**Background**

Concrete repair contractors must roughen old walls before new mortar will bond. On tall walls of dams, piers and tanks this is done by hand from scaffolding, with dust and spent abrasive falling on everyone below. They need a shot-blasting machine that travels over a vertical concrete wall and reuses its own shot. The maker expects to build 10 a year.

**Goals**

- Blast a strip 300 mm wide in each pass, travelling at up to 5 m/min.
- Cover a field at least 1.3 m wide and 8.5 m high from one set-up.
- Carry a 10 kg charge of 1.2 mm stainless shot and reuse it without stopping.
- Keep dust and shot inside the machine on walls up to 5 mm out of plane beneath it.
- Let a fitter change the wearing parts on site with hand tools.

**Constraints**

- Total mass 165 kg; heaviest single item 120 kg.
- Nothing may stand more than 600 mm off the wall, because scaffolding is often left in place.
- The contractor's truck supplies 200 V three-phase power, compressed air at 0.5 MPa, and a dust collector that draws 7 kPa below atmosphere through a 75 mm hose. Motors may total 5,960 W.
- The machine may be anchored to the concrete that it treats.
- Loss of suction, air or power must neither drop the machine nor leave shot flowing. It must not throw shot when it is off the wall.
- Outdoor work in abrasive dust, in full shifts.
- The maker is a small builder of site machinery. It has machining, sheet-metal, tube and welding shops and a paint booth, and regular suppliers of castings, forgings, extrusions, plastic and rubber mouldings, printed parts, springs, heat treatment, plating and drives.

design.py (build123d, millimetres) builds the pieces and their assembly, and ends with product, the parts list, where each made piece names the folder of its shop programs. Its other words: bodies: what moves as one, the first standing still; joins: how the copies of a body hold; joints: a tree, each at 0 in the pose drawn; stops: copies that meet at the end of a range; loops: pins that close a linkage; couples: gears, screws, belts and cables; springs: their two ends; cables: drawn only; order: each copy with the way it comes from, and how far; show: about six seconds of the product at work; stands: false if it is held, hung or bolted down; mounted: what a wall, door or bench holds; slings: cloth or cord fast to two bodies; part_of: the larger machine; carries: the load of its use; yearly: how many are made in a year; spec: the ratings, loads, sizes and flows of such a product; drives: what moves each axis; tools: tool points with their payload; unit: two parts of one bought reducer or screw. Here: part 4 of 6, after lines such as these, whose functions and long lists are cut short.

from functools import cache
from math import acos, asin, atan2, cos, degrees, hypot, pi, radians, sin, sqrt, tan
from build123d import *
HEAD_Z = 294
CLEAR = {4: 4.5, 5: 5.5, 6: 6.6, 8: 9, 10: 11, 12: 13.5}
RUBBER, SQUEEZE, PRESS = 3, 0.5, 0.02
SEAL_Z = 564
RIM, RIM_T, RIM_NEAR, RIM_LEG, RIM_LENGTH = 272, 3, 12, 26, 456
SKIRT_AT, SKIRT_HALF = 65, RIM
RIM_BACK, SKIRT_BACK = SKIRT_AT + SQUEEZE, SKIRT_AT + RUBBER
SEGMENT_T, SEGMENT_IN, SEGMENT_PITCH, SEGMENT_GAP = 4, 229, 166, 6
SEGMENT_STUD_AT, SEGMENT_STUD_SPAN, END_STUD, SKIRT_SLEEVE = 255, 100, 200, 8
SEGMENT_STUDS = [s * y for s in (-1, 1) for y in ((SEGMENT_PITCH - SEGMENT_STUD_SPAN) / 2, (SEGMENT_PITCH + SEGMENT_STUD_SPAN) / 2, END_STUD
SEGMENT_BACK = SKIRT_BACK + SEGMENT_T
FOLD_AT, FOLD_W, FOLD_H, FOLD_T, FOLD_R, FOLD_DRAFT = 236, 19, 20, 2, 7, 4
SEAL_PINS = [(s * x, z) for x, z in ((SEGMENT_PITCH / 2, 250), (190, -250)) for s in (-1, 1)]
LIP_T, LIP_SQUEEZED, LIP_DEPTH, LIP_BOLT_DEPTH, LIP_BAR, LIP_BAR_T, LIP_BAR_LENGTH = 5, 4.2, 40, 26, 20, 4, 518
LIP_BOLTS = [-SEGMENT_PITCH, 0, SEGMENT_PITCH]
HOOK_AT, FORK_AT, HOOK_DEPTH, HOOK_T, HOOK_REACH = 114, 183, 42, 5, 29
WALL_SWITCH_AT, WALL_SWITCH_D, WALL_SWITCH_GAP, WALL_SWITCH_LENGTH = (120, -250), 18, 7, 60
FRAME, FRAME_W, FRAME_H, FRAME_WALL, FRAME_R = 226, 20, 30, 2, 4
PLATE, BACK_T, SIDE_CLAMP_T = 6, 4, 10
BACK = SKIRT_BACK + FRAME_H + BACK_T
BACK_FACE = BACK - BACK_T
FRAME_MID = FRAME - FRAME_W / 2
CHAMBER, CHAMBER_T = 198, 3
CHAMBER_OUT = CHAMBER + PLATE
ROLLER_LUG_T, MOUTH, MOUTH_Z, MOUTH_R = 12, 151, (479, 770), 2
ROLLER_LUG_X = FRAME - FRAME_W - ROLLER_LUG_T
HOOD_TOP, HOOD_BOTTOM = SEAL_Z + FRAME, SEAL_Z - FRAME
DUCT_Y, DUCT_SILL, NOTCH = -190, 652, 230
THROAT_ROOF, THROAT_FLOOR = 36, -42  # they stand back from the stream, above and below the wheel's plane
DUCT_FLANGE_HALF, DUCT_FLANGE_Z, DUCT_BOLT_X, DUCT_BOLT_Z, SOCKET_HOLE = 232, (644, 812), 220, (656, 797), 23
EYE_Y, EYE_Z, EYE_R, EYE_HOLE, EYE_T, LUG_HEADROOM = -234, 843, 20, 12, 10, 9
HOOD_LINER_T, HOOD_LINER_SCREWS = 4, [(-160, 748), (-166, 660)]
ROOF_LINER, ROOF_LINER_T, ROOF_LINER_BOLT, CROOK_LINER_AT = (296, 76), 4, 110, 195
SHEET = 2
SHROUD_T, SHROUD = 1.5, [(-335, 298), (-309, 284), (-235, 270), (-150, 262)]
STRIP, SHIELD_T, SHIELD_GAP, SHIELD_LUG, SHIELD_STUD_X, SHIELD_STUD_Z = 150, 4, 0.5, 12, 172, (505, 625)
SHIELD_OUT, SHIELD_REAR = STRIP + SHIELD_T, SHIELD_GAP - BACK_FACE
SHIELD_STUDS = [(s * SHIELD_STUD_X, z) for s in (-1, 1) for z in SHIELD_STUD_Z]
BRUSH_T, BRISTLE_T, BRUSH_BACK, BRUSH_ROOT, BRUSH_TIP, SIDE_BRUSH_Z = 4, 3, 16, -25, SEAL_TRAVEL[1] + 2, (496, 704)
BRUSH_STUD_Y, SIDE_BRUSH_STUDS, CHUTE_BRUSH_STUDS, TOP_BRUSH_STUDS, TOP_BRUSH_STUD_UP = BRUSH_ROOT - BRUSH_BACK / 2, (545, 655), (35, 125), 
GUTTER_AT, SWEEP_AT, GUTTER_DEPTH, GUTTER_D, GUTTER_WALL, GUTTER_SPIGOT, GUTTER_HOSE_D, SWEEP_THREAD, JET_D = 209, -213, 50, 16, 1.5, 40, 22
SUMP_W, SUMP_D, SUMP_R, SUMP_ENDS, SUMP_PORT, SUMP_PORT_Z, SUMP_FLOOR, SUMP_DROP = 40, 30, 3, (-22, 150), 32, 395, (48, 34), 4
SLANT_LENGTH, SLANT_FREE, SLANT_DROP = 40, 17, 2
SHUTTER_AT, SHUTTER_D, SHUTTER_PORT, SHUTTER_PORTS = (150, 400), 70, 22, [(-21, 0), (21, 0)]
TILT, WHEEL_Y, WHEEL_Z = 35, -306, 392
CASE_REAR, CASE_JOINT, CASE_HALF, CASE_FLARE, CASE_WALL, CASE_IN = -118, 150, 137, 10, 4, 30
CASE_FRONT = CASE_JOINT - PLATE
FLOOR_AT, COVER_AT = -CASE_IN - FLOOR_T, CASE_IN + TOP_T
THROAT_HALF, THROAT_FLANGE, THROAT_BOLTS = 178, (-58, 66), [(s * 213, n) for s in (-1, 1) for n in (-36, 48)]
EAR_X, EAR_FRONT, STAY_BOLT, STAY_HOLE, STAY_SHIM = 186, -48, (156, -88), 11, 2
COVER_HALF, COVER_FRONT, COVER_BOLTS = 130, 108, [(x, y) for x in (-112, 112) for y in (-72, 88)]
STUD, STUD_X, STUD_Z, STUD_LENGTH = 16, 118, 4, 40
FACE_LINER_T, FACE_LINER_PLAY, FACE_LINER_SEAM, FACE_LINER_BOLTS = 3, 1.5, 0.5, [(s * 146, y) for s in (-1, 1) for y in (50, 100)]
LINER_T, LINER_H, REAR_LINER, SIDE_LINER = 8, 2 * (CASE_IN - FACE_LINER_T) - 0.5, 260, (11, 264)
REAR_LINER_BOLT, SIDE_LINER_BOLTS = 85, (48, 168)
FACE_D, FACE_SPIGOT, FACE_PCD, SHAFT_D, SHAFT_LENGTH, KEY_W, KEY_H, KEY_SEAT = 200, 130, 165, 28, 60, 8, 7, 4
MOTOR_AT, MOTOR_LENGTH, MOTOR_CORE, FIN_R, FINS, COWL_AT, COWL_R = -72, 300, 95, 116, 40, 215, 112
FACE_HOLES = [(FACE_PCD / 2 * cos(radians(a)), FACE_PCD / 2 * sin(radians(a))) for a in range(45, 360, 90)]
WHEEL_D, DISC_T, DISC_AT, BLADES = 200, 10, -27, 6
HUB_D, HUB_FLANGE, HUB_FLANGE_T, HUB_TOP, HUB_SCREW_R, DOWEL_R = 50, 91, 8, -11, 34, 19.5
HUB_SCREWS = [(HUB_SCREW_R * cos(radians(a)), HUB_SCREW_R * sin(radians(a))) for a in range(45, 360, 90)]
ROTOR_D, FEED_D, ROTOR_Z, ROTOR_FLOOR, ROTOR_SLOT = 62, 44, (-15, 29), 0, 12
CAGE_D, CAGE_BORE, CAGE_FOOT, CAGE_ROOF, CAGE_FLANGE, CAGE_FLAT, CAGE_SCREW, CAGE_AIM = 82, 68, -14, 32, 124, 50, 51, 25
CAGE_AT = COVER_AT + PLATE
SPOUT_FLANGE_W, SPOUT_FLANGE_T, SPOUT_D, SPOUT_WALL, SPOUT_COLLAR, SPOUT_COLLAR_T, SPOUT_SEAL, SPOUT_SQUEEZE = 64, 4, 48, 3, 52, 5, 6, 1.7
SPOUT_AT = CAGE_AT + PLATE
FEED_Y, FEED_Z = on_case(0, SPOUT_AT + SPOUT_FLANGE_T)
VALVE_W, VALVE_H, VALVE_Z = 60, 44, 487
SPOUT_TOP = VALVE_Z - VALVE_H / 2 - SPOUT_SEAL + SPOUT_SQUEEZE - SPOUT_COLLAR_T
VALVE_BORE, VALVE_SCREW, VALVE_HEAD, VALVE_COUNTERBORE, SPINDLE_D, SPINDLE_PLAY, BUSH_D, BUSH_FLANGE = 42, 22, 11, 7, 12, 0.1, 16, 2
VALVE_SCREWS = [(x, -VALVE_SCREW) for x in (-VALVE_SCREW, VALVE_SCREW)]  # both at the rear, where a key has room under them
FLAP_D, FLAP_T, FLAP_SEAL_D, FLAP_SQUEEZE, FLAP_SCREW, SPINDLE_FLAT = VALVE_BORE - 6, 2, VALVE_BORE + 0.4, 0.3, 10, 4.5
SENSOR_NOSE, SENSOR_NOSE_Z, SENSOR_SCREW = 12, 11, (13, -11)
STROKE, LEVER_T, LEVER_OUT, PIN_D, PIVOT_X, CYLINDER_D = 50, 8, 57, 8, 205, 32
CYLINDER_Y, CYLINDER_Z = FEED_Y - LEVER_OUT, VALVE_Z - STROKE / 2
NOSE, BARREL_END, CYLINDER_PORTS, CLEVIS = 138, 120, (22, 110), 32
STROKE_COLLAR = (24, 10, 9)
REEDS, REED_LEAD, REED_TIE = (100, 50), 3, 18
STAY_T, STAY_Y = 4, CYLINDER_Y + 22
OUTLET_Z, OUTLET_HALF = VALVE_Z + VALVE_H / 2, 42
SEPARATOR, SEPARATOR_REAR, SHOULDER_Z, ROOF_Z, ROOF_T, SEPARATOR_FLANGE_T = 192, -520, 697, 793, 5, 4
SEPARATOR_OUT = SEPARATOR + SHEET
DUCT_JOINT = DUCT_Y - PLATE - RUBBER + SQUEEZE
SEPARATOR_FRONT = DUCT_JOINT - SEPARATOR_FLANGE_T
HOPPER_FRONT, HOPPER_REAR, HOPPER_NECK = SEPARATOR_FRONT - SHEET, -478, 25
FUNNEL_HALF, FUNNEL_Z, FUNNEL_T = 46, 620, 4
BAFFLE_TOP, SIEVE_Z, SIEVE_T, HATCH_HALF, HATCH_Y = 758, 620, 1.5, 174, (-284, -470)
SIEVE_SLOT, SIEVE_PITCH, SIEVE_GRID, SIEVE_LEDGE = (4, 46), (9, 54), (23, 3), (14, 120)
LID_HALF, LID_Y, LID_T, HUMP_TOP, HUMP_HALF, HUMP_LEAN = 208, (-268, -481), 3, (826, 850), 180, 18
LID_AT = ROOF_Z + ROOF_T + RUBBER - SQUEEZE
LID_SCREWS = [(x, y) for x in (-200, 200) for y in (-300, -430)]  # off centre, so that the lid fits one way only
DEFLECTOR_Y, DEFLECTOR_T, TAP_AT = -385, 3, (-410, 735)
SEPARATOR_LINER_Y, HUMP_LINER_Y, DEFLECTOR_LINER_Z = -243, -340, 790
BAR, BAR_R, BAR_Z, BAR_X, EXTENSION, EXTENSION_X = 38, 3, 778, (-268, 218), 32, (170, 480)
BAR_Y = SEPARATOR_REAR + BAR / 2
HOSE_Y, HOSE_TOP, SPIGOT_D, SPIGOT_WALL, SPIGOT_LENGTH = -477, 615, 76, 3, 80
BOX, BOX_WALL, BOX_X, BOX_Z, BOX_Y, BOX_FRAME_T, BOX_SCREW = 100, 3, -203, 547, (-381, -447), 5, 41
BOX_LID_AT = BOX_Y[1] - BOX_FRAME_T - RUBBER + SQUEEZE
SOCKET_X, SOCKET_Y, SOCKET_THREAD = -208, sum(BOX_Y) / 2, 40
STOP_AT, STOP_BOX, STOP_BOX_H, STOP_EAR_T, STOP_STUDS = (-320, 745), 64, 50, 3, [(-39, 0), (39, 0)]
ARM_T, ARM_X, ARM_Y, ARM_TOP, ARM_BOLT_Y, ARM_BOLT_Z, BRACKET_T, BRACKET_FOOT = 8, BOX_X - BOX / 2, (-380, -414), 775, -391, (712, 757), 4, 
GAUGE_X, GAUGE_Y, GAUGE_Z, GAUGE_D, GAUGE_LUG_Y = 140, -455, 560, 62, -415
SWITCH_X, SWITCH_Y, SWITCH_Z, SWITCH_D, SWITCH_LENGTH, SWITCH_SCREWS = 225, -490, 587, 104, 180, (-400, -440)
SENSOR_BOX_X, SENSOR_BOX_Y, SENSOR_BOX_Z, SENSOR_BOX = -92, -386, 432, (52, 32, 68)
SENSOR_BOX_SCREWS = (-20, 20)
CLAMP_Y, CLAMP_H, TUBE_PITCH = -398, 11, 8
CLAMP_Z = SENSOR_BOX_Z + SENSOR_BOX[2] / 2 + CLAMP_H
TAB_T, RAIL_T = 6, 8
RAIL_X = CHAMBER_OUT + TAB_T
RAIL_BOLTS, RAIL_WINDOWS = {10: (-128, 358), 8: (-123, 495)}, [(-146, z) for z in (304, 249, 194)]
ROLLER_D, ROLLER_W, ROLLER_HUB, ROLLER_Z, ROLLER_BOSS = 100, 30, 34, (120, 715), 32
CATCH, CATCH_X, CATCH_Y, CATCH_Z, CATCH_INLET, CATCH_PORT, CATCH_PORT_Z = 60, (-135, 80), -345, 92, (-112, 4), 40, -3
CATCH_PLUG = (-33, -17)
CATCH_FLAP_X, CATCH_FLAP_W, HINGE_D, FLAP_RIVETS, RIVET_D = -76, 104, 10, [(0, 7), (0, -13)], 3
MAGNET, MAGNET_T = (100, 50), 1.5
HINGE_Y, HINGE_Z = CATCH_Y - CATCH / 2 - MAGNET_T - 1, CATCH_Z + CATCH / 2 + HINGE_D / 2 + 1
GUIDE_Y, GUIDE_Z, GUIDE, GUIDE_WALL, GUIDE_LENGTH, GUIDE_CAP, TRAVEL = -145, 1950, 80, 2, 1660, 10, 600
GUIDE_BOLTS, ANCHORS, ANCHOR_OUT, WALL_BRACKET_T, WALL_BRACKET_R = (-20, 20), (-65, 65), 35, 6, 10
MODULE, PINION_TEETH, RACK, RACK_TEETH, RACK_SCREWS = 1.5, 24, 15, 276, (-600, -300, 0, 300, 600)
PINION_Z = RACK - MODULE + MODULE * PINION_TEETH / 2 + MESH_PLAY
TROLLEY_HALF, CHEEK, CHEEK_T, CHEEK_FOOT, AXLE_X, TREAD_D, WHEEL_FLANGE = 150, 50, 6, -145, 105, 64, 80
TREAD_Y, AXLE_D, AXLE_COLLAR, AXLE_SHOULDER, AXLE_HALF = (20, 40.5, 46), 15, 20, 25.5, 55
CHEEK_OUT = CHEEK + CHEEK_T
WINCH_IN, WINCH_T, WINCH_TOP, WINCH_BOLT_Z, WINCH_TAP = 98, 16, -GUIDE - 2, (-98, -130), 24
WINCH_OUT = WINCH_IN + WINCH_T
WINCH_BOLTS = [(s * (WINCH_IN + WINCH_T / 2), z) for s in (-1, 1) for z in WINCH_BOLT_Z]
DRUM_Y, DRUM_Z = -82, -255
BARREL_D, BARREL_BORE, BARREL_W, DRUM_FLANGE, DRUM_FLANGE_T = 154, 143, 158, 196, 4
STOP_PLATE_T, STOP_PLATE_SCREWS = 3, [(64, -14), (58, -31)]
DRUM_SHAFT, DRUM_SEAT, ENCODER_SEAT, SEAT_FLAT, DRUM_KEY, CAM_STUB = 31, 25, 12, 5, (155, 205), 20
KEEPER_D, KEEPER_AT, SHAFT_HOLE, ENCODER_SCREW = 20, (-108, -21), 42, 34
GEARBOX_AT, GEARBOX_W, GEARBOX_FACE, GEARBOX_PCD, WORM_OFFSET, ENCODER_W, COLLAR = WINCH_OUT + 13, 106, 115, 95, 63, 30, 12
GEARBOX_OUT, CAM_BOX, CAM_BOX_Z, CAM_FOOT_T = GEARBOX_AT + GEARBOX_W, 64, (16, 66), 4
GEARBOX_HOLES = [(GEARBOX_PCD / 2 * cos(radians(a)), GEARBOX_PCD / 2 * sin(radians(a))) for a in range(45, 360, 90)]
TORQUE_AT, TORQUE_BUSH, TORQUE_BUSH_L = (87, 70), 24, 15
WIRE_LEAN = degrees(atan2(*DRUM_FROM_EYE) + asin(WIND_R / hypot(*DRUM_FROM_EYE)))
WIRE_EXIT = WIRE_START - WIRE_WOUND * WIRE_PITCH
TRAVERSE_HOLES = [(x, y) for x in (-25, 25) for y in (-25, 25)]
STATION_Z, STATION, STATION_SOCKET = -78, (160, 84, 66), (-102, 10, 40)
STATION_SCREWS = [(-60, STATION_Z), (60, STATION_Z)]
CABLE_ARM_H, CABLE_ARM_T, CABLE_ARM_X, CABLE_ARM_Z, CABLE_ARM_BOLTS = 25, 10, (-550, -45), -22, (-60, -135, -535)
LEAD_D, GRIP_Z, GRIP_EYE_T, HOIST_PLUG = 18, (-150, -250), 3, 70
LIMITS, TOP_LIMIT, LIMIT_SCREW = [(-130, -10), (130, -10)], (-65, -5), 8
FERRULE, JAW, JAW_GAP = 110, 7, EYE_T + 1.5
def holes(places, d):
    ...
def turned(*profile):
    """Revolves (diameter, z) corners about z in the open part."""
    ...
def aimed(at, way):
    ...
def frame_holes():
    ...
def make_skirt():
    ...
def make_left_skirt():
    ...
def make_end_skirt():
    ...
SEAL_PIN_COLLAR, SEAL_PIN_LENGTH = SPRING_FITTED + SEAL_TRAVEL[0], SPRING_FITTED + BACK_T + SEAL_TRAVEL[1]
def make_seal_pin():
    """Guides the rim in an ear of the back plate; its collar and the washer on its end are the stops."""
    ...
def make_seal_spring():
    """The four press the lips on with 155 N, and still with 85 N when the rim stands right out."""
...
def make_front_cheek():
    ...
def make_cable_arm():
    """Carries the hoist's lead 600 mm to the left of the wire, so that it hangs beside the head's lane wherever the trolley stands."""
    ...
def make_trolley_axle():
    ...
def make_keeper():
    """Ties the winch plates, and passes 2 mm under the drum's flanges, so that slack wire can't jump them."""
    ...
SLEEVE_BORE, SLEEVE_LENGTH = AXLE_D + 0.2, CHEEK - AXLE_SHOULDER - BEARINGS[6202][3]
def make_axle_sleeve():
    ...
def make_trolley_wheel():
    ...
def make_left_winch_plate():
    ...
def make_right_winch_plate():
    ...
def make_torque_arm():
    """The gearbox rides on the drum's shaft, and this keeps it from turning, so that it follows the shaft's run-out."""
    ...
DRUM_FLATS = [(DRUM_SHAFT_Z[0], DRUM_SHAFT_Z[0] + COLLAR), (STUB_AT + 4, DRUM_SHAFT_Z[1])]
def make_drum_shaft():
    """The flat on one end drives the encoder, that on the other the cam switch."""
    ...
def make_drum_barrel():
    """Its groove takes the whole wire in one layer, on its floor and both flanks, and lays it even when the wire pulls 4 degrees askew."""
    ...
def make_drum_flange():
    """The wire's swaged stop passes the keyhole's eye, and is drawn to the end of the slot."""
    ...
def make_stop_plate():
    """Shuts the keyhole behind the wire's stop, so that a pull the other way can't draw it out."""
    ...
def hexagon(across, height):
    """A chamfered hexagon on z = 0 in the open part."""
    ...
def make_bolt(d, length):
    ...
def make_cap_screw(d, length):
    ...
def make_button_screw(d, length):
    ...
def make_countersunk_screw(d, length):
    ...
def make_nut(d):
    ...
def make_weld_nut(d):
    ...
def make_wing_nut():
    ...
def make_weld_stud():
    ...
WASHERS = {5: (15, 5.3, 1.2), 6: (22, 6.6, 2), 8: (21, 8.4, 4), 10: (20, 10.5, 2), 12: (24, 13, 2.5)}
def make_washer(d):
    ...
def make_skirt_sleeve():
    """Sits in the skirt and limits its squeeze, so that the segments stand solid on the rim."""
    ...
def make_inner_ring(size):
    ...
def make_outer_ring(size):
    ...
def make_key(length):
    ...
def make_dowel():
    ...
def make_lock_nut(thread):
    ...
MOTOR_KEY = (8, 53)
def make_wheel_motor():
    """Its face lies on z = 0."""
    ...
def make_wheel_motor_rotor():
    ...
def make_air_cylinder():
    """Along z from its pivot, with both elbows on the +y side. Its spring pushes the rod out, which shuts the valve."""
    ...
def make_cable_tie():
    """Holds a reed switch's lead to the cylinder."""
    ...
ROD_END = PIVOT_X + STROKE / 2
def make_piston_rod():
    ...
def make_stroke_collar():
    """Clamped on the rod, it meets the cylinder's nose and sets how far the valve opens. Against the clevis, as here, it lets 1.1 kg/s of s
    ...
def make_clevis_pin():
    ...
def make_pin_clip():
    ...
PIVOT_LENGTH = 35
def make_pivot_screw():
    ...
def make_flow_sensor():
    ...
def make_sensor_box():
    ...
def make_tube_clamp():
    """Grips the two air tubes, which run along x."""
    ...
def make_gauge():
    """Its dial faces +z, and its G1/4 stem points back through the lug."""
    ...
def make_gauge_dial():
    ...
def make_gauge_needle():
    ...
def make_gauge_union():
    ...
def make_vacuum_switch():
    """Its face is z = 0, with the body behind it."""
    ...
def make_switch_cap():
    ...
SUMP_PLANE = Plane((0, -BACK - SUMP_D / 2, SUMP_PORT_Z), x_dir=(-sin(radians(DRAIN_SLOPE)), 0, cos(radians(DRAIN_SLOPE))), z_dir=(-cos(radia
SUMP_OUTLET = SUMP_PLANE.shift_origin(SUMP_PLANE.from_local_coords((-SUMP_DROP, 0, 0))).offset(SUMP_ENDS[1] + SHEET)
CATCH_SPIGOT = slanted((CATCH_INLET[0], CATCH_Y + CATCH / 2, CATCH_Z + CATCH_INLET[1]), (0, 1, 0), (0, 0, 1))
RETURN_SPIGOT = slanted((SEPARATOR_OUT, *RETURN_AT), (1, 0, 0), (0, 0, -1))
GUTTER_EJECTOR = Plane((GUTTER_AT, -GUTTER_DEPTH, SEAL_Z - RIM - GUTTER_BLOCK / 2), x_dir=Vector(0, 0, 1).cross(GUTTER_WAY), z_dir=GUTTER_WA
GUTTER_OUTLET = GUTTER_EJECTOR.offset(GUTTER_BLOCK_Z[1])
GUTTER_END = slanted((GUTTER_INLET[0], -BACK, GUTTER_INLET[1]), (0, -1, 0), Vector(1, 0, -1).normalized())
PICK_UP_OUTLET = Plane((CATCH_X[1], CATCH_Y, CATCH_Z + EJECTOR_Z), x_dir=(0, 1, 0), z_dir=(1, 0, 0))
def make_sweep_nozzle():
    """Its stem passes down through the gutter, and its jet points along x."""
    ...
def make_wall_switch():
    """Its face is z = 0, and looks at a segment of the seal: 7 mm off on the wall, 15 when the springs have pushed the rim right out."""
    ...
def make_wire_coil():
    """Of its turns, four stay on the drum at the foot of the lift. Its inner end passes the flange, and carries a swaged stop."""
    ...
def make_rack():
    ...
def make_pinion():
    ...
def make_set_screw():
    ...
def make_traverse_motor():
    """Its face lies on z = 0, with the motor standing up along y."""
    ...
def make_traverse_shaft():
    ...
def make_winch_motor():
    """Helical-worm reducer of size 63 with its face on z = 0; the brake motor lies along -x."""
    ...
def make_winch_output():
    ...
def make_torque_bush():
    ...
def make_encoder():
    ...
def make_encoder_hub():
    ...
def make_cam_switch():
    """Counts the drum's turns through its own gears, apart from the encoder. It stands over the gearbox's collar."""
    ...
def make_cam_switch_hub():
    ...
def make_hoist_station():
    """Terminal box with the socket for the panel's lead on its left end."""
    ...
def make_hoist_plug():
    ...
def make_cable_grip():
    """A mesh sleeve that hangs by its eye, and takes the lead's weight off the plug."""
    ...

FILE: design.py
def make_stop_box():
    with BuildPart() as box:
        with BuildSketch():
            RectangleRounded(STOP_BOX, STOP_BOX, 6)
        extrude(amount=STOP_BOX_H)
        with BuildSketch():
            SlotCenterToCenter(2 * STOP_STUDS[1][0], 16)
            holes(STOP_STUDS, CLEAR[5])
        extrude(amount=STOP_EAR_T)
    return box.part


def make_stop_button():
    with BuildPart() as button:
        turned((0, 0), (30, 0), (30, 10), (20, 10), (20, 20), (40, 20), (40, 32, 9), (0, 32))
    return button.part


@cache
def make_limit_switch():
    with BuildPart() as switch:
        with BuildSketch():
            RectangleRounded(24, 36, 3)
            holes([(0, -LIMIT_SCREW), (0, LIMIT_SCREW)], CLEAR[4])
        extrude(amount=14)
    return switch.part


def make_vacuum_union():
    """Bulkhead union for the vacuum tube."""
    with BuildPart() as union:
        hexagon(16, 4)
        turned((0, -9), (12, -9), (12, 16), (0, 16))
        Hole(3.1)
    return union.part


# Where things stand

X, Y, Z = Vector(1, 0, 0), Vector(0, 1, 0), Vector(0, 0, 1)
OVER, BACKWARD, ABOUT = Rot(180, 0, 0), Rot(90, 0, 0), Rot(0, 180, 0)
HEAD = Pos(0, 0, HEAD_Z)
SEAL = HEAD * Pos(0, 0, SEAL_Z) * BACKWARD
SIDES = [SEAL * Rot(0, 0, a) for a in range(0, 360, 90)]
CASE = HEAD * Pos(0, WHEEL_Y, WHEEL_Z) * Rot(TILT, 0, 0)
MOTOR = CASE * Pos(0, 0, MOTOR_AT)
VALVE = HEAD * Pos(0, FEED_Y, VALVE_Z)
SPINDLE = VALVE * BACKWARD
CYLINDER = HEAD * Plane((PIVOT_X, CYLINDER_Y, CYLINDER_Z), x_dir=-Y, z_dir=-X).location
CLEVIS_PIN = CYLINDER * Pos(0, 0, ROD_END) * Rot(0, 90, 0)
GAUGE = HEAD * Pos(GAUGE_X, GAUGE_Y, GAUGE_Z) * BACKWARD
SWITCH = HEAD * Pos(SWITCH_X, SWITCH_Y, SWITCH_Z) * BACKWARD
BOX_FLOOR = HEAD * Pos(BOX_X, BOX_Y[0], BOX_Z) * BACKWARD
SOCKET = HEAD * Pos(SOCKET_X, SOCKET_Y, BOX_Z - BOX / 2)
SENSORS = HEAD * Pos(SENSOR_BOX_X, SENSOR_BOX_Y, SENSOR_BOX_Z) * BACKWARD
HOSE = HEAD * Pos(0, HOSE_Y, HOSE_TOP)
HINGE = HEAD * Pos(CATCH_FLAP_X, HINGE_Y, HINGE_Z) * Plane.YZ.location
FLAP = HEAD * Pos(CATCH_FLAP_X, CATCH_Y - CATCH / 2 - MAGNET_T, CATCH_Z - 2) * BACKWARD
SHUTTER = SEAL * Pos(SHUTTER_AT[0], SHUTTER_AT[1] - SEAL_Z, BACK)
STOP = HEAD * Plane.YZ.offset(SEPARATOR_OUT).location * Pos(*STOP_AT)
CATCH_DRAIN = HEAD * Pos(CATCH_PLUG[0], CATCH_Y + CATCH_PLUG[1], CATCH_Z - CATCH / 2) * OVER
WIRE = HEAD * Pos(0, EYE_Y, EYE_Z) * Rot(-WIRE_LEAN, 0, 0)
LOAD_PIN = WIRE * Plane.YZ.offset(JAW_GAP / 2 + JAW).location
HOIST = HEAD * Pos(WIRE_EXIT, GUIDE_Y, GUIDE_Z)
TROLLEY = HOIST * BACKWARD
DRUM = HOIST * Plane((0, DRUM_Y, DRUM_Z), x_dir=Z, z_dir=-X).location
PINION = TROLLEY * Pos(0, PINION_Z, 0)
DRUM_ENDS = [DRUM, DRUM * ABOUT]
ENCODER_HUB = DRUM_ENDS[1] * Pos(0, 0, WINCH_OUT) * Rot(0, 0, 90)
CAM_SWITCH = DRUM * Pos(0, 0, GEARBOX_OUT) * Rot(0, 0, 45)
STATION_BACK = TROLLEY * Pos(0, STATION_Z, CHEEK_OUT)
ARM_HOLES = [TROLLEY * Pos(x, CABLE_ARM_Z, CHEEK_OUT + depth) for x, depth in zip(CABLE_ARM_BOLTS, (-CHEEK_T, -CHEEK_T, 0))]
ARM_SEATS = [hole * Pos(0, 0, CABLE_ARM_T + more) for hole, more in zip(ARM_HOLES, (CHEEK_T, CHEEK_T, GRIP_EYE_T))]
GRIP = HOIST * Pos(CABLE_ARM_BOLTS[-1], -CHEEK_OUT - CABLE_ARM_T - GRIP_EYE_T / 2, CABLE_ARM_Z)
AXLES = [TROLLEY * Pos(x, TREAD_D / 2, 0) for x in (-AXLE_X, AXLE_X)]
AXLE_ENDS = [axle * turn for turn in (Location(), ABOUT) for axle in AXLES]
KEEPER_ENDS = [DRUM * Pos(*KEEPER_AT) * turn for turn in (Location(), ABOUT)]
GUIDE_ENDS = [HOIST * Pos(0, 0, -GUIDE / 2) * turn * Pos(GUIDE_LENGTH / 2, 0, 0) for turn in (ABOUT, Location())]
LIMIT_PLACES = [*[TROLLEY * Pos(x, z, -CHEEK_OUT) * ABOUT for x, z in LIMITS], DRUM * Pos(*TOP_LIMIT, -WINCH_OUT) * OVER * Rot(0, 0, 90)]
ROLLERS = [HEAD * aimed((s * x, -ROLLER_D / 2, z), -s * X) for x, z in zip((RAIL_X + RAIL_T - ROLLER_BOSS, ROLLER_LUG_X), ROLLER_Z) for s in (-1, 1)]
HOSE_ENDS = [HEAD * end.location for end in (SUMP_OUTLET, CATCH_SPIGOT.offset(SLANT_FREE), PICK_UP_OUTLET, RETURN_SPIGOT.offset(SLANT_FREE), GUTTER_OUTLET.offset(18),
                                             GUTTER_END.offset(SLANT_FREE))]
SWEEP = HEAD * Pos(SWEEP_AT, -GUTTER_DEPTH, SEAL_Z - RIM + RIM_T)
WALL_SWITCH = SEAL * Pos(*WALL_SWITCH_AT, 0)
UNDER_CHUTE = [Vector(s * CHUTE_RISE, CHUTE_RISE, -1).normalized() for s in (-1, 1)]
BRUSH_SEATS = [HEAD * seat for seat in (
    *[aimed((s * SHIELD_OUT, BRUSH_STUD_Y, z), s * X) for s in (-1, 1) for z in SIDE_BRUSH_STUDS],
    *[aimed((s * x, BRUSH_STUD_Y, on_chute(x, BRUSH_STUD_Y, -PANEL_RISE).Z), way) for s, way in zip((-1, 1), UNDER_CHUTE) for x in CHUTE_BRUSH_STUDS],
    *[aimed(on_rebound_plate(BRUSH_ROOT) + X * x - REBOUND_PLANE.y_dir * TOP_BRUSH_STUD_UP, REBOUND_PLANE.z_dir) for x in TOP_BRUSH_STUDS])]

LINER_SEATS = [HEAD * seat.location for seat in (CROOK_SEAT, CHAMBER_SEAT, under_hump(HUMP_LINER_Y), DEFLECTOR_SEAT, SEPARATOR_SEAT)]


def across(x):
    """For a plate that is sketched in y and z, and lies from x toward +x."""
    return HEAD * Plane.YZ.offset(x).location


def pair(x, thick):
    return [across(-x - thick), across(x)]


def facing(y):
    """For a plate that is sketched in x and z, and lies from y away from the wall."""
    return HEAD * Pos(0, y, 0) * BACKWARD


def level(z):
    return HEAD * Pos(0, 0, z)


def sideways(x, places, way=1):
    """Screw seats on both sides of the head, the left ones first."""
    return [HEAD * aimed((s * x, y, z), way * s * X) for s in (-1, 1) for y, z in places]


def hopper_sides():
    """The left panel is the right one turned over."""
    right = hopper_face("right")[0]
    left = Plane(right.origin - 2 * right.origin.X * X, x_dir=Y, z_dir=(right.z_dir.X, 0, -right.z_dir.Z))
    return [left.offset(-SHEET).location, right.location]


def chute_halves(raised, thick):
    """The left half is the right one turned over."""
    right = chute_plane(raised)
    left = Plane(right.origin, x_dir=(-1, 0, CHUTE_RISE), z_dir=(-CHUTE_RISE, CHUTE_RISE, -1))
    return [HEAD * left.offset(thick).location, HEAD * right.location]


def seats(frame, places, z, turn=Location()):
    return [frame * Pos(x, y, z) * turn for x, y in places]


if __name__ == "__main__":
    LIP_TURN = Rot(0, -90, 0)
    FLAT_ON = Rot(0, 0, 30)
    FRAME_AT = SKIRT_BACK + FRAME_H / 2
    sieve_y = sum(hopper_at(SIEVE_Z)[1:]) / 2
    assembly = Compound(children=[
        HOIST * Pos(0, 0, -GUIDE / 2) * make_guide(),  # Guide-1
        *[HOIST * Pos(x, 0, -GUIDE / 2) * Plane.YZ.location * make_guide_cap() for x in (-GUIDE_LENGTH / 2 - GUIDE_CAP, GUIDE_LENGTH / 2)],  # Guide cap
        *[end * Pos(GUIDE_CAP, 0, 0) * make_wall_bracket() for end in GUIDE_ENDS],  # Wall bracket
        *[end * aimed((GUIDE_CAP + WALL_BRACKET_T, 0, z), X) * make_bolt(10, 16) for end in GUIDE_ENDS for z in GUIDE_BOLTS],  # Guide bolt
        *[end * aimed((GUIDE_CAP + ANCHOR_OUT, -GUIDE_Y - WALL_BRACKET_T, z), -Y) * make_washer(12) for end in GUIDE_ENDS for z in ANCHORS],  # Anchor washer
        *[end * aimed((GUIDE_CAP + ANCHOR_OUT, -GUIDE_Y - WALL_BRACKET_T - WASHERS[12][2], z), -Y) * make_bolt(12, 80) for end in GUIDE_ENDS for z in ANCHORS],  # Anchor bolt
        HOIST * make_rack(),  # Rack-1
        *[HOIST * Pos(x, 0, -GUIDE_WALL) * OVER * make_cap_screw(5, 10) for x in RACK_SCREWS],  # Rack screw
        *[HOIST * Pos(x, 0, 0) * make_end_stop() for x in (-STOP_X, STOP_X)],  # End stop
        TROLLEY * Pos(0, 0, CHEEK) * make_rear_cheek(),  # Rear cheek-1
        TROLLEY * Pos(0, 0, -CHEEK_OUT) * make_front_cheek(),  # Front cheek-1
        *[axle * make_trolley_axle() for axle in AXLES],  # Trolley axle
        *[end * make_trolley_wheel() for end in AXLE_ENDS],  # Trolley wheel
        *[end * Pos(0, 0, AXLE_SHOULDER) * make_inner_ring(6202) for end in AXLE_ENDS],  # Wheel inner ring
        *[end * Pos(0, 0, AXLE_SHOULDER) * make_outer_ring(6202) for end in AXLE_ENDS],  # Wheel outer ring
        *[end * Pos(0, 0, CHEEK - SLEEVE_LENGTH) * make_axle_sleeve() for end in AXLE_ENDS],  # Axle sleeve
        *[end * Pos(0, 0, CHEEK_OUT) * make_washer(8) for end in AXLE_ENDS],  # Axle washer
        *[end * Pos(0, 0, CHEEK_OUT + WASHERS[8][2]) * make_bolt(8, 20) for end in AXLE_ENDS],  # Axle bolt
        KEEPER_ENDS[0] * make_keeper(),  # Keeper-1
        *[end * Pos(0, 0, WINCH_OUT) * make_bolt(8, 30) for end in KEEPER_ENDS],  # Keeper bolt
        PINION * Pos(0, 0, CHEEK_OUT) * make_traverse_motor(),  # Traverse motor-1
        PINION * Pos(0, 0, CHEEK_OUT) * make_traverse_shaft(),  # Traverse shaft-1
        *[at * make_button_screw(5, 16) for at in seats(PINION, TRAVERSE_HOLES, CHEEK, OVER)],  # Traverse screw
        PINION * make_pinion(),  # Pinion-1
        PINION * aimed((0, 13, RACK / 2 + 7), Y) * make_set_screw(),  # Set screw-1
        DRUM * make_left_winch_plate(),  # Left winch plate-1
        DRUM * make_right_winch_plate(),  # Right winch plate-1
        *[at * make_bolt(8, 25) for at in seats(TROLLEY, WINCH_BOLTS, CHEEK_OUT) + seats(TROLLEY, WINCH_BOLTS, -CHEEK_OUT, OVER)],  # Winch bolt
        *[end * Pos(0, 0, WINCH_IN) * make_inner_ring(6005) for end in DRUM_ENDS],  # Drum inner ring
        *[end * Pos(0, 0, WINCH_IN) * make_outer_ring(6005) for end in DRUM_ENDS],  # Drum outer ring
        DRUM * Pos(0, 0, GEARBOX_AT - PLATE) * make_torque_arm(),  # Torque arm-1
        *[at * make_button_screw(8, 20) for at in seats(DRUM, GEARBOX_HOLES, GEARBOX_AT - PLATE, OVER)],  # Housing screw
        DRUM * Pos(*TORQUE_AT, WINCH_OUT) * make_torque_bush(),  # Torque bush-1
        DRUM * Pos(*TORQUE_AT, WINCH_OUT + TORQUE_BUSH_L) * make_bolt(10, 30),  # Torque bolt-1
        DRUM * make_drum_shaft(),  # Drum shaft-1
        DRUM * make_drum_barrel(),  # Drum barrel-1
        *[end * Pos(0, 0, BARREL_W / 2) * make_drum_flange() for end in DRUM_ENDS],  # Drum flange
        DRUM * Pos(DRUM_SEAT / 2 - KEY_SEAT, 0, sum(DRUM_KEY) / 2) * make_key(DRUM_KEY[1] - DRUM_KEY[0]),  # Drum key-1
        DRUM * make_wire_coil(),  # Wire coil-1
        DRUM * Pos(0, 0, BARREL_W / 2 + DRUM_FLANGE_T) * make_stop_plate(),  # Stop plate-1
        *[at * make_bolt(5, 10) for at in seats(DRUM, STOP_PLATE_SCREWS, BARREL_W / 2 + DRUM_FLANGE_T + STOP_PLATE_T)],  # Stop plate bolt
        DRUM * Pos(0, 0, GEARBOX_AT) * make_winch_motor(),  # Winch motor-1
        DRUM * Pos(0, 0, GEARBOX_AT) * make_winch_output(),  # Winch output-1
        DRUM * aimed((0, DRUM_SEAT / 2 + 8, GEARBOX_OUT + COLLAR / 2), Y) * make_set_screw(),  # Set screw-2
        CAM_SWITCH * make_cam_switch(),  # Cam switch-1
        DRUM * Pos(0, 0, DRUM_FLATS[1][0] + 1) * make_cam_switch_hub(),  # Cam switch hub-1
        *[CAM_SWITCH * Pos(s * GEARBOX_PCD / 2, 0, CAM_FOOT_T) * make_bolt(8, 16) for s in (-1, 1)],  # Cam switch bolt
        DRUM_ENDS[1] * Pos(0, 0, WINCH_OUT) * make_encoder(),  # Encoder-1
        ENCODER_HUB * make_encoder_hub(),  # Encoder hub-1
        ENCODER_HUB * aimed((0, SEAT_FLAT + 8, ENCODER_W + COLLAR / 2), Y) * make_set_screw(),  # Set screw-3
        *[DRUM_ENDS[1] * Pos(x, 0, WINCH_OUT + 2) * make_cap_screw(4, 10) for x in (-ENCODER_SCREW, ENCODER_SCREW)],  # Encoder screw
        STATION_BACK * make_hoist_station(),  # Hoist station-1
        *[at * make_button_screw(5, 16) for at in seats(TROLLEY, STATION_SCREWS, CHEEK, OVER)],  # Station screw
        STATION_BACK * aimed(STATION_SOCKET, -X) * make_hoist_plug(),  # Hoist plug-1
        TROLLEY * Pos(0, CABLE_ARM_Z, CHEEK_OUT) * make_cable_arm(),  # Cable arm-1
        *[hole * OVER * make_button_screw(6, 25) for hole in ARM_HOLES],  # Cable arm screw
        *[seat * make_nut(6) for seat in ARM_SEATS],  # Cable arm nut
        GRIP * make_cable_grip(),  # Cable grip-1
        *[at * make_limit_switch() for at in LIMIT_PLACES],  # Limit switch
        *[at * Pos(0, y, 14) * make_cap_screw(4, 20) for at in LIMIT_PLACES for y in (-LIMIT_SCREW, LIMIT_SCREW)],  # Limit screw

        SEAL * Pos(0, 0, BACK_FACE) * make_back_plate(),  # Back plate-1
        *[at * make_weld_nut(6) for at in seats(SEAL, frame_holes()[1], BACK)],  # Frame nut
        *[SEAL * Pos(s * FRAME_MID, 0, FRAME_AT) * turn * make_frame_side() for s, turn in ((-1, ABOUT), (1, Location()))],  # Frame side
        *[side * Pos(FRAME_MID, 0, FRAME_AT) * make_frame_end() for side in SIDES[1::2]],  # Frame end
        *[at * make_chamber_side() for at in pair(CHAMBER, PLATE)],  # Chamber side
        across(-CHAMBER - SHROUD_T) * make_side_shroud(),  # Side shroud-1
        *[at * make_weld_nut(10) for at in sideways(CHAMBER, [RAIL_BOLTS[10]], -1)],  # Rail bolt nut
        *[at * make_weld_nut(8) for at in sideways(CHAMBER, [RAIL_BOLTS[8]], -1)],  # Rail screw nut
        level(HOOD_TOP - CHAMBER_T) * make_chamber_roof(),  # Chamber roof-1
        HEAD * make_chamber_crook(),  # Chamber crook-1
        CASE * Pos(0, 0, THROAT_FLOOR - CHAMBER_T) * make_throat_floor(),  # Throat floor-1
        *[CASE * Pos(0, y, 0) * BACKWARD * make_throat_flange() for y in (CASE_JOINT + PLATE, CASE_JOINT)],  # Throat flange
        *[at * make_weld_nut(8) for at in seats(CASE * BACKWARD, THROAT_BOLTS, -CASE_JOINT - PLATE, OVER * FLAT_ON)],  # Throat nut
        facing(DUCT_Y) * make_duct_flange(),  # Duct flange-1
        *[facing(DUCT_Y) * Pos(s * DUCT_BOLT_X, z, 0) * OVER * FLAT_ON * make_weld_nut(10) for s in (-1, 1) for z in DUCT_BOLT_Z],  # Duct nut
        across(0) * make_lifting_lug(),  # Lifting lug-1
        *[Pos(0, -ROLLER_D / 2, ROLLER_Z[1]) * at * make_roller_lug() for at in pair(ROLLER_LUG_X, ROLLER_LUG_T)],  # Roller lug
        *[at * make_roller_cap() for at in seats(SEAL, roller_windows(), BACK)],  # Roller cap
        *[at * make_weld_stud() for at in seats(facing(-BACK_FACE), SHIELD_STUDS, 0)],  # Shield stud
        *[facing(SHIELD_T / 2 - BACK_FACE) * Pos(x, z) * Rot(0, 0, 180 * (x < 0)) * make_shield_lug() for x, z in SHIELD_STUDS],  # Shield lug
        *[at * make_nut(5) for at in seats(facing(SHIELD_T - BACK_FACE), SHIELD_STUDS, 0, OVER)],  # Shield nut
        *[at * make_side_shield() for at in pair(STRIP, SHIELD_T)],  # Side shield
        HEAD * REBOUND_PLANE.location * make_rebound_plate(),  # Rebound plate-1
        *[at * OVER * make_weld_stud() for at in BRUSH_SEATS],  # Brush stud
        *[at * Pos(0, 0, BRUSH_T) * make_side_brush() for at in pair(SHIELD_OUT, BRUSH_T)],  # Side brush
        *[at * make_chute_brush() for at in chute_halves(-PANEL_RISE, BRUSH_T)],  # Chute brush
        HEAD * Pos(on_rebound_plate(BRUSH_ROOT)) * make_top_brush(),  # Top brush-1
        *[at * Pos(0, 0, BRUSH_T) * make_nut(5) for at in BRUSH_SEATS],  # Brush nut
        *[at * make_chute_panel() for at in chute_halves(0, SHEET)],  # Chute panel
        *[at * make_chute_lining() for at in chute_halves(LINING_RISE, RUBBER)],  # Chute lining
        SHUTTER * OVER * make_weld_stud(),  # Shutter stud-1
        SHUTTER * make_air_shutter(),  # Air shutter-1
        SHUTTER * Pos(0, 0, SHEET) * Rot(0, 0, 90) * make_wing_nut(),  # Shutter nut-1
        HEAD * SUMP_PLANE.location * make_sump(),  # Sump-1
        HEAD * SUMP_PLANE.offset(SUMP_ENDS[0] - SHEET).location * make_sump_cap(),  # Sump cap-1
        HEAD * SUMP_OUTLET.offset(-SHEET).location * make_sump_floor(),  # Sump floor-1
        HEAD * SUMP_OUTLET.location * make_drain_spigot(),  # Drain spigot-1
        HEAD * CATCH_SPIGOT.location * make_slant_spigot(),  # Slant spigot-1
        HEAD * RETURN_SPIGOT.location * make_return_spigot(),  # Return spigot-1
        HEAD * GUTTER_END.location * make_gutter_inlet(),  # Gutter inlet-1
        WALL_SWITCH * Pos(0, 0, SEGMENT_BACK + WALL_SWITCH_GAP) * make_wall_switch(),  # Wall switch-1
        *[WALL_SWITCH * Pos(0, 0, depth) * turn * make_lock_nut(WALL_SWITCH_D) for depth, turn in ((BACK, Location()), (BACK_FACE, OVER))],  # Switch nut
        *[at * make_hood_liner() for at in pair(CHAMBER - HOOD_LINER_T, HOOD_LINER_T)],  # Hood liner
        *[at * make_bolt(6, 10) for at in sideways(CHAMBER_OUT, HOOD_LINER_SCREWS)],  # Hood liner screw
        *[seat * Pos(0, 0, -ROOF_LINER_T) * make_roof_liner() for seat in LINER_SEATS],  # Roof liner
        *[at * make_bolt(5, 8) for seat, thick in zip(LINER_SEATS, (CHAMBER_T, CHAMBER_T, SHEET, DEFLECTOR_T)) for at in seats(seat, liner_bolts(), thick)],  # Roof liner bolt
        *[at * make_bolt(5, 10) for at in seats(LINER_SEATS[-1], liner_bolts(), ROOF_T)],  # Separator liner bolt

        SIDES[0] * Pos(FOLD_AT, 0, SKIRT_AT) * make_skirt(),  # Skirt-1
        SIDES[2] * Pos(FOLD_AT, 0, SKIRT_AT) * make_left_skirt(),  # Left skirt-1
        *[side * Pos(FOLD_AT, 0, SKIRT_AT) * make_end_skirt() for side in SIDES[1::2]],  # End skirt
        *[SEAL * Pos(s * FRAME_MID, 0, RIM_BACK - SIDE_CLAMP_T) * make_side_clamp() for s in (-1, 1)],  # Side clamp
        *[side * Pos(FRAME_MID, 0, RIM_BACK - PLATE) * make_end_clamp() for side in SIDES[1::2]],  # End clamp
        *[at * make_bolt(10, 50) for at in seats(SEAL, frame_holes()[0], BACK)],  # Side clamp bolt
        *[at * make_bolt(6, 50) for at in seats(SEAL, frame_holes()[1], RIM_BACK - PLATE, OVER)],  # End clamp bolt
        *[side * Pos(RIM, 0, 0) * make_rim_strip() for side in SIDES[:3]],  # Rim strip
        SIDES[3] * Pos(RIM, 0, 0) * make_gutter_strip(),  # Gutter strip-1
        HEAD * GUTTER_EJECTOR.location * make_gutter_ejector(),  # Gutter ejector-1
        HEAD * GUTTER_OUTLET.location * make_gutter_spigot(),  # Gutter spigot-1
        SWEEP * make_sweep_nozzle(),  # Sweep nozzle-1
        SWEEP * Pos(0, 0, -RIM_T) * OVER * Rot(0, 0, 30) * make_lock_nut(SWEEP_THREAD),  # Sweep nut-1
        *[side * Pos(RIM, RIM, 0) * make_corner_tie() for side in SIDES],  # Corner tie
        *[SEAL * Pos(s * RIM, y, HOOK_DEPTH) * turn * make_hook() for s, turn in ((1, Location()), (-1, ABOUT)) for y in (-HOOK_AT, HOOK_AT)],  # Hook
        *[side * Pos(RIM, y, HOOK_DEPTH) * make_fork() for side in SIDES[1::2] for y in (-FORK_AT, FORK_AT)],  # Fork
        *[side * Pos(SEGMENT_STUD_AT, s * SEGMENT_PITCH / 2, SKIRT_BACK) * make_long_segment() for side in SIDES for s in (-1, 1)],  # Long segment
        *[side * Pos(SEGMENT_STUD_AT, s * END_STUD, SKIRT_BACK + SEGMENT_T / 2) * turn * make_end_segment() for side in SIDES for s, turn in ((-1, OVER), (1, Location()))],  # End segment
        *[side * Pos(SEGMENT_STUD_AT, y, SKIRT_BACK) * make_weld_stud() for side in SIDES for y in sorted(SEGMENT_STUDS)],  # Segment stud
        *[side * Pos(SEGMENT_STUD_AT, y, RIM_BACK) * make_skirt_sleeve() for side in SIDES for y in SEGMENT_STUDS],  # Skirt sleeve
        *[side * Pos(SEGMENT_STUD_AT, y, RIM_BACK - RIM_T) * OVER * make_nut(5) for side in SIDES for y in SEGMENT_STUDS],  # Segment nut
        *[at * make_seal_pin() for at in seats(SEAL, SEAL_PINS, SEGMENT_BACK)],  # Seal pin
        *[at * make_seal_spring() for at in seats(SEAL, SEAL_PINS, SEGMENT_BACK)],  # Seal spring
        *[at * make_washer(6) for at in seats(SEAL, SEAL_PINS, SEGMENT_BACK + SEAL_PIN_LENGTH)],  # Seal washer
        *[at * make_bolt(6, 12) for at in seats(SEAL, SEAL_PINS, SEGMENT_BACK + SEAL_PIN_LENGTH + WASHERS[6][2])],  # Seal bolt
        *[side * Pos(RIM - RIM_T, 0, LIP_BOLT_DEPTH) * LIP_TURN * make_lip() for side in SIDES],  # Lip
        *[side * Pos(RIM - RIM_T - LIP_SQUEEZED, 0, LIP_BOLT_DEPTH) * LIP_TURN * make_lip_bar() for side in SIDES],  # Lip bar
        *[side * Pos(RIM, y, LIP_BOLT_DEPTH) * Rot(0, 90, 0) * make_bolt(8, 25) for side in SIDES for y in LIP_BOLTS],  # Lip bolt
        *[side * Pos(RIM - RIM_T - LIP_SQUEEZED - LIP_BAR_T, y, LIP_BOLT_DEPTH) * LIP_TURN * make_nut(8) for side in SIDES for y in LIP_BOLTS],  # Lip nut
        *[side * Pos(RIM, RIM, 0) * make_corner_boot() for side in SIDES],  # Corner boot

        CASE * Pos(0, 0, FLOOR_AT) * make_casing_floor(),  # Casing floor-1
        CASE * make_casing_wall(),  # Casing wall-1
        CASE * Pos(0, 0, CASE_IN) * make_casing_top(),  # Casing top-1
        *[CASE * Pos(x, CASE_REAR, STUD_Z) * BACKWARD * make_casing_stud() for x in (-STUD_X, STUD_X)],  # Casing stud
        *[at * make_washer(8) for at in seats(CASE * BACKWARD, THROAT_BOLTS, -CASE_FRONT)],  # Throat washer
        *[at * make_bolt(8, 25) for at in seats(CASE * BACKWARD, THROAT_BOLTS, WASHERS[8][2] - CASE_FRONT)],  # Throat bolt
        *[CASE * Pos(0, 0, z) * turn * make_face_liner() for z in (-CASE_IN, CASE_IN - FACE_LINER_T) for turn in (Pos(0, 0, FACE_LINER_T) * ABOUT, Location())],  # Face liner
        *[at * make_washer(5) for at in (*seats(CASE, FACE_LINER_BOLTS, FLOOR_AT, OVER), *seats(CASE, FACE_LINER_BOLTS, COVER_AT))],  # Face liner washer
        *[at * make_bolt(5, 12) for at in seats(CASE, FACE_LINER_BOLTS, FLOOR_AT - WASHERS[5][2], OVER)],  # Floor liner bolt
        *[at * make_bolt(5, 10) for at in seats(CASE, FACE_LINER_BOLTS, COVER_AT + WASHERS[5][2])],  # Top liner bolt
        CASE * Pos(0, CASE_REAR + CASE_WALL + LINER_T, 0) * BACKWARD * make_rear_liner(),  # Rear liner-1
        *[CASE * flare_plane(s).location * Pos(0, 0, -CASE_WALL - LINER_T) * make_side_liner() for s in (-1, 1)],  # Side liner
        *[CASE * Pos(x, CASE_REAR, 0) * BACKWARD * make_bolt(8, 12) for x in (-REAR_LINER_BOLT, REAR_LINER_BOLT)],  # Liner bolt
        *[CASE * flare_plane(s).location * Pos(x, 0, 0) * make_bolt(8, 12) for s in (-1, 1) for x in SIDE_LINER_BOLTS],  # Liner bolt
        CASE * make_motor_spacer(),  # Motor spacer-1
        MOTOR * make_wheel_motor(),  # Wheel motor-1
        MOTOR * make_wheel_motor_rotor(),  # Wheel motor rotor-1
        *[at * make_countersunk_screw(10, 60) for at in seats(CASE, FACE_HOLES, -CASE_IN)],  # Motor screw
        MOTOR * Pos(SHAFT_D / 2 - KEY_SEAT, 0, sum(MOTOR_KEY) / 2) * make_key(MOTOR_KEY[1] - MOTOR_KEY[0]),  # Wheel key-1
        CASE * make_wheel_hub(),  # Wheel hub-1
        CASE * Pos(0, 0, DISC_AT) * make_wheel_disc(),  # Wheel disc-1
        *[at * make_countersunk_screw(6, 16) for at in seats(CASE, HUB_SCREWS, DISC_AT + DISC_T)],  # Hub screw
        *[CASE * Rot(0, 0, 360 * k / BLADES) * Pos(0, 0, DISC_AT + DISC_T) * BACKWARD * make_blade() for k in range(BLADES)],  # Blade
        *[at * make_countersunk_screw(6, 20) for at in seats(CASE, blade_screw_places(), DISC_AT, OVER)],  # Blade screw
        CASE * Pos(-DOWEL_R, 0, HUB_TOP - DOWEL_DEPTH) * make_dowel(),  # Rotor dowel-1
        CASE * make_feed_rotor(),  # Feed rotor-1
        CASE * Pos(0, 0, ROTOR_FLOOR - 1) * make_cap_screw(10, 30),  # Wheel screw-1
        CASE * Pos(0, 0, COVER_AT) * make_casing_cover(),  # Casing cover-1
        *[at * make_bolt(6, 10) for at in seats(CASE, COVER_BOLTS, CAGE_AT)],  # Cover bolt
        CASE * make_control_cage(),  # Control cage-1
        CASE * Pos(0, 0, SPOUT_AT) * make_spout_flange(),  # Spout flange-1

        HEAD * Pos(0, FEED_Y, FEED_Z) * make_feed_spout(),  # Feed spout-1
        HEAD * Pos(0, FEED_Y, SPOUT_TOP) * make_spout_collar(),  # Spout collar-1
        *[CASE * Pos(x, 0, SPOUT_AT + SPOUT_FLANGE_T) * make_cap_screw(6, 16) for x in (-CAGE_SCREW, CAGE_SCREW)],  # Cage screw
        CASE * Pos(0, CASE_REAR, CAGE_AT) * make_apron(),  # Apron-1
        SENSORS * Pos(0, 0, -SENSOR_POST_T) * make_sensor_post(),  # Sensor post-1
        SENSORS * make_sensor_box(),  # Sensor box-1
        *[SENSORS * Pos(8, z, SENSOR_BOX[1]) * make_cap_screw(4, 40) for z in SENSOR_BOX_SCREWS],  # Sensor box screw
        HEAD * Pos(SENSOR_BOX_X, CLAMP_Y, CLAMP_Z) * make_tube_clamp(),  # Tube clamp-1

        facing(DUCT_Y - PLATE) * make_duct_gasket(),  # Duct gasket-1
        facing(DUCT_JOINT) * make_separator_flange(),  # Separator flange-1
        *[facing(SEPARATOR_FRONT) * Pos(s * DUCT_BOLT_X, z, 0) * make_bolt(10, 25) for s in (-1, 1) for z in DUCT_BOLT_Z],  # Duct bolt
        across(-SEPARATOR_OUT) * make_separator_left(),  # Separator left-1
        across(SEPARATOR) * make_separator_right(),  # Separator right-1
        facing(SEPARATOR_REAR + SHEET) * make_separator_back(),  # Separator back-1
        level(ROOF_Z) * make_separator_roof(),  # Separator roof-1
        HEAD * hopper_face("front")[0].location * make_hopper_front(),  # Hopper front-1
        HEAD * hopper_face("rear")[0].location * make_hopper_rear(),  # Hopper rear-1
        *[HEAD * at * make_hopper_side() for at in hopper_sides()],  # Hopper side
        HEAD * make_dust_funnel(),  # Dust funnel-1
        HEAD * Pos(0, HOSE_Y, FUNNEL_Z - FUNNEL_T - SPIGOT_LENGTH) * make_hose_spigot(),  # Hose spigot-1
        facing(HOPPER_REAR) * make_baffle(),  # Baffle-1
        HEAD * Pos(0, SEPARATOR_FRONT, LEDGE_AT) * Rot(LEDGE_SLOPE, 0, 0) * make_inlet_ledge(),  # Inlet ledge-1
        level(OUTLET_Z) * make_outlet_plate(),  # Outlet plate-1
        HEAD * make_shelf_stay(),  # Shelf stay-1
        CASE * Pos(*STAY_BOLT, COVER_AT) * make_stay_shim(),  # Stay shim-1
        CASE * Pos(*STAY_BOLT, COVER_AT + STAY_SHIM + STAY_T) * make_washer(6),  # Stay washer-1
        CASE * Pos(*STAY_BOLT, COVER_AT + STAY_SHIM + STAY_T + WASHERS[6][2]) * make_bolt(6, 16),  # Stay bolt-1
        HEAD * Pos(GAUGE_X, GAUGE_LUG_Y, GAUGE_Z) * BACKWARD * make_gauge_lug(),  # Gauge lug-1
        HEAD * Pos(0, BAR_Y, BAR_Z + BAR / 2) * make_top_bar(),  # Top bar-1
        HEAD * Pos(0, BAR_Y, BAR_Z + SHEET + EXTENSION / 2) * make_bar_extension(),  # Bar extension-1
        HEAD * make_box_bracket(),  # Box bracket-1
        *[HEAD * Pos(s * (hopper_at(SIEVE_Z - SHEET)[0] - SIEVE_LEDGE[0] / 2), sieve_y, SIEVE_Z - SHEET) * make_sieve_ledge() for s in (-1, 1)],  # Sieve ledge
        HEAD * Pos(0, sieve_y, SIEVE_Z) * make_sieve(),  # Sieve-1
        HEAD * Pos(0, sieve_y - SIEVE_PITCH[1] / 2, SIEVE_Z + SIEVE_T) * BACKWARD * make_sieve_handle(),  # Sieve handle-1
        level(ROOF_Z + ROOF_T) * make_lid_gasket(),  # Lid gasket-1
        level(LID_AT) * make_lid_flange(),  # Lid flange-1
        HEAD * make_lid_hump(),  # Lid hump-1
        *[at * make_lid_end() for at in pair(HUMP_HALF - SHEET, SHEET)],  # Lid end
        HEAD * make_deflector(),  # Deflector-1
        *[at * make_bolt(5, 12) for at in seats(HEAD, LID_SCREWS, LID_AT + LID_T)],  # Lid bolt
        HEAD * aimed((SEPARATOR_OUT, *TAP_AT), X) * make_vacuum_union(),  # Vacuum union-1
        HEAD * aimed((SEPARATOR, *TAP_AT), -X) * make_lock_nut(12),  # Small lock nut-1
        *[at * make_weld_stud() for at in seats(STOP, STOP_STUDS, 0, OVER)],  # Stop box stud
        STOP * make_stop_box(),  # Stop box-1
        STOP * Pos(0, 0, STOP_BOX_H) * make_stop_button(),  # Stop button-1
        *[at * make_nut(5) for at in seats(STOP, STOP_STUDS, STOP_EAR_T)],  # Stop box nut

        VALVE * make_valve_body(),  # Valve body-1
        *[SPINDLE * turn * Pos(0, 0, VALVE_W / 2) * make_valve_bush() for turn in (Location(), OVER)],  # Valve bush
        SPINDLE * make_valve_spindle(),  # Valve spindle-1
        VALVE * make_butterfly_seal(),  # Butterfly seal-1
        VALVE * Pos(0, 0, FLAP_T - FLAP_SQUEEZE) * make_butterfly(),  # Butterfly-1
        *[VALVE * Pos(0, y, 1.5 * FLAP_T - FLAP_SQUEEZE) * make_button_screw(4, 8) for y in (-FLAP_SCREW, FLAP_SCREW)],  # Butterfly screw
        SPINDLE * Pos(0, 0, LEVER_OUT) * make_valve_lever(),  # Valve lever-1
        SPINDLE * Pos(0, 0, LEVER_OUT + LEVER_T / 2) * make_washer(5),  # Lever washer-1
        SPINDLE * Pos(0, 0, LEVER_OUT + LEVER_T / 2 + WASHERS[5][2]) * make_cap_screw(5, 12),  # Lever screw-1
        *[at * make_cap_screw(6, 45) for at in seats(VALVE, VALVE_SCREWS, VALVE_COUNTERBORE - VALVE_H / 2, OVER)],  # Valve screw
        VALVE * Pos(0, 0, -VALVE_H / 2 - SPOUT_SEAL) * make_spout_seal(),  # Spout seal-1
        VALVE * Pos(-VALVE_W / 2, 0, 0) * make_flow_sensor(),  # Flow sensor-1
        VALVE * aimed((-VALVE_W / 2 - 14, *SENSOR_SCREW), -X) * make_cap_screw(5, 20),  # Flow sensor screw-1
        CYLINDER * make_air_cylinder(),  # Air cylinder-1
        CYLINDER * make_piston_rod(),  # Piston rod-1
        CYLINDER * Pos(0, 0, ROD_END - CLEVIS - STROKE_COLLAR[2]) * make_stroke_collar(),  # Stroke collar-1
        *[CYLINDER * Pos(0, 0, z + REED_TIE) * make_cable_tie() for z in REEDS],  # Cable tie
        CLEVIS_PIN * make_clevis_pin(),  # Clevis pin-1
        CLEVIS_PIN * Pos(0, 0, -8.92) * make_pin_clip(),  # Pin clip-1
        HEAD * Pos(PIVOT_X, STAY_Y - STAY_T - PIVOT_LENGTH, CYLINDER_Z) * BACKWARD * make_pivot_screw(),  # Pivot screw-1
        HEAD * aimed((PIVOT_X, STAY_Y, CYLINDER_Z), Y) * make_nut(6),  # Pivot nut-1
        GAUGE * make_gauge(),  # Gauge-1
        GAUGE * Pos(0, 0, -5) * make_gauge_dial(),  # Gauge dial-1
        GAUGE * Pos(0, 0, -3.5) * Rot(0, 0, 10) * make_gauge_needle(),  # Gauge needle-1
        HEAD * aimed((GAUGE_X, GAUGE_LUG_Y, GAUGE_Z), Y) * make_gauge_union(),  # Gauge union-1
        SWITCH * make_vacuum_switch(),  # Vacuum switch-1
        SWITCH * make_switch_cap(),  # Switch cap-1
        *[HEAD * Pos(SWITCH_X, y, OUTLET_Z) * OVER * make_button_screw(6, 20) for y in SWITCH_SCREWS],  # Switch screw

        across(ARM_X - ARM_T) * make_box_arm(),  # Box arm-1
        *[HEAD * aimed((ARM_X - ARM_T, ARM_BOLT_Y, z), -X) * make_bolt(6, 20) for z in ARM_BOLT_Z],  # Arm bolt
        *[HEAD * aimed((ARM_X + BRACKET_T, ARM_BOLT_Y, z), X) * make_nut(6) for z in ARM_BOLT_Z],  # Arm nut
        BOX_FLOOR * make_box_shell(),  # Box shell-1
        BOX_FLOOR * Pos(0, 0, -BOX_WALL) * make_box_back(),  # Box back-1
        BOX_FLOOR * Pos(0, 0, BOX_Y[0] - BOX_Y[1]) * make_box_frame(),  # Box frame-1
        BOX_FLOOR * Pos(0, 0, BOX_Y[0] - BOX_Y[1] + BOX_FRAME_T) * make_box_gasket(),  # Box gasket-1
        BOX_FLOOR * Pos(0, 0, BOX_Y[0] - BOX_LID_AT) * make_box_lid(),  # Box lid-1
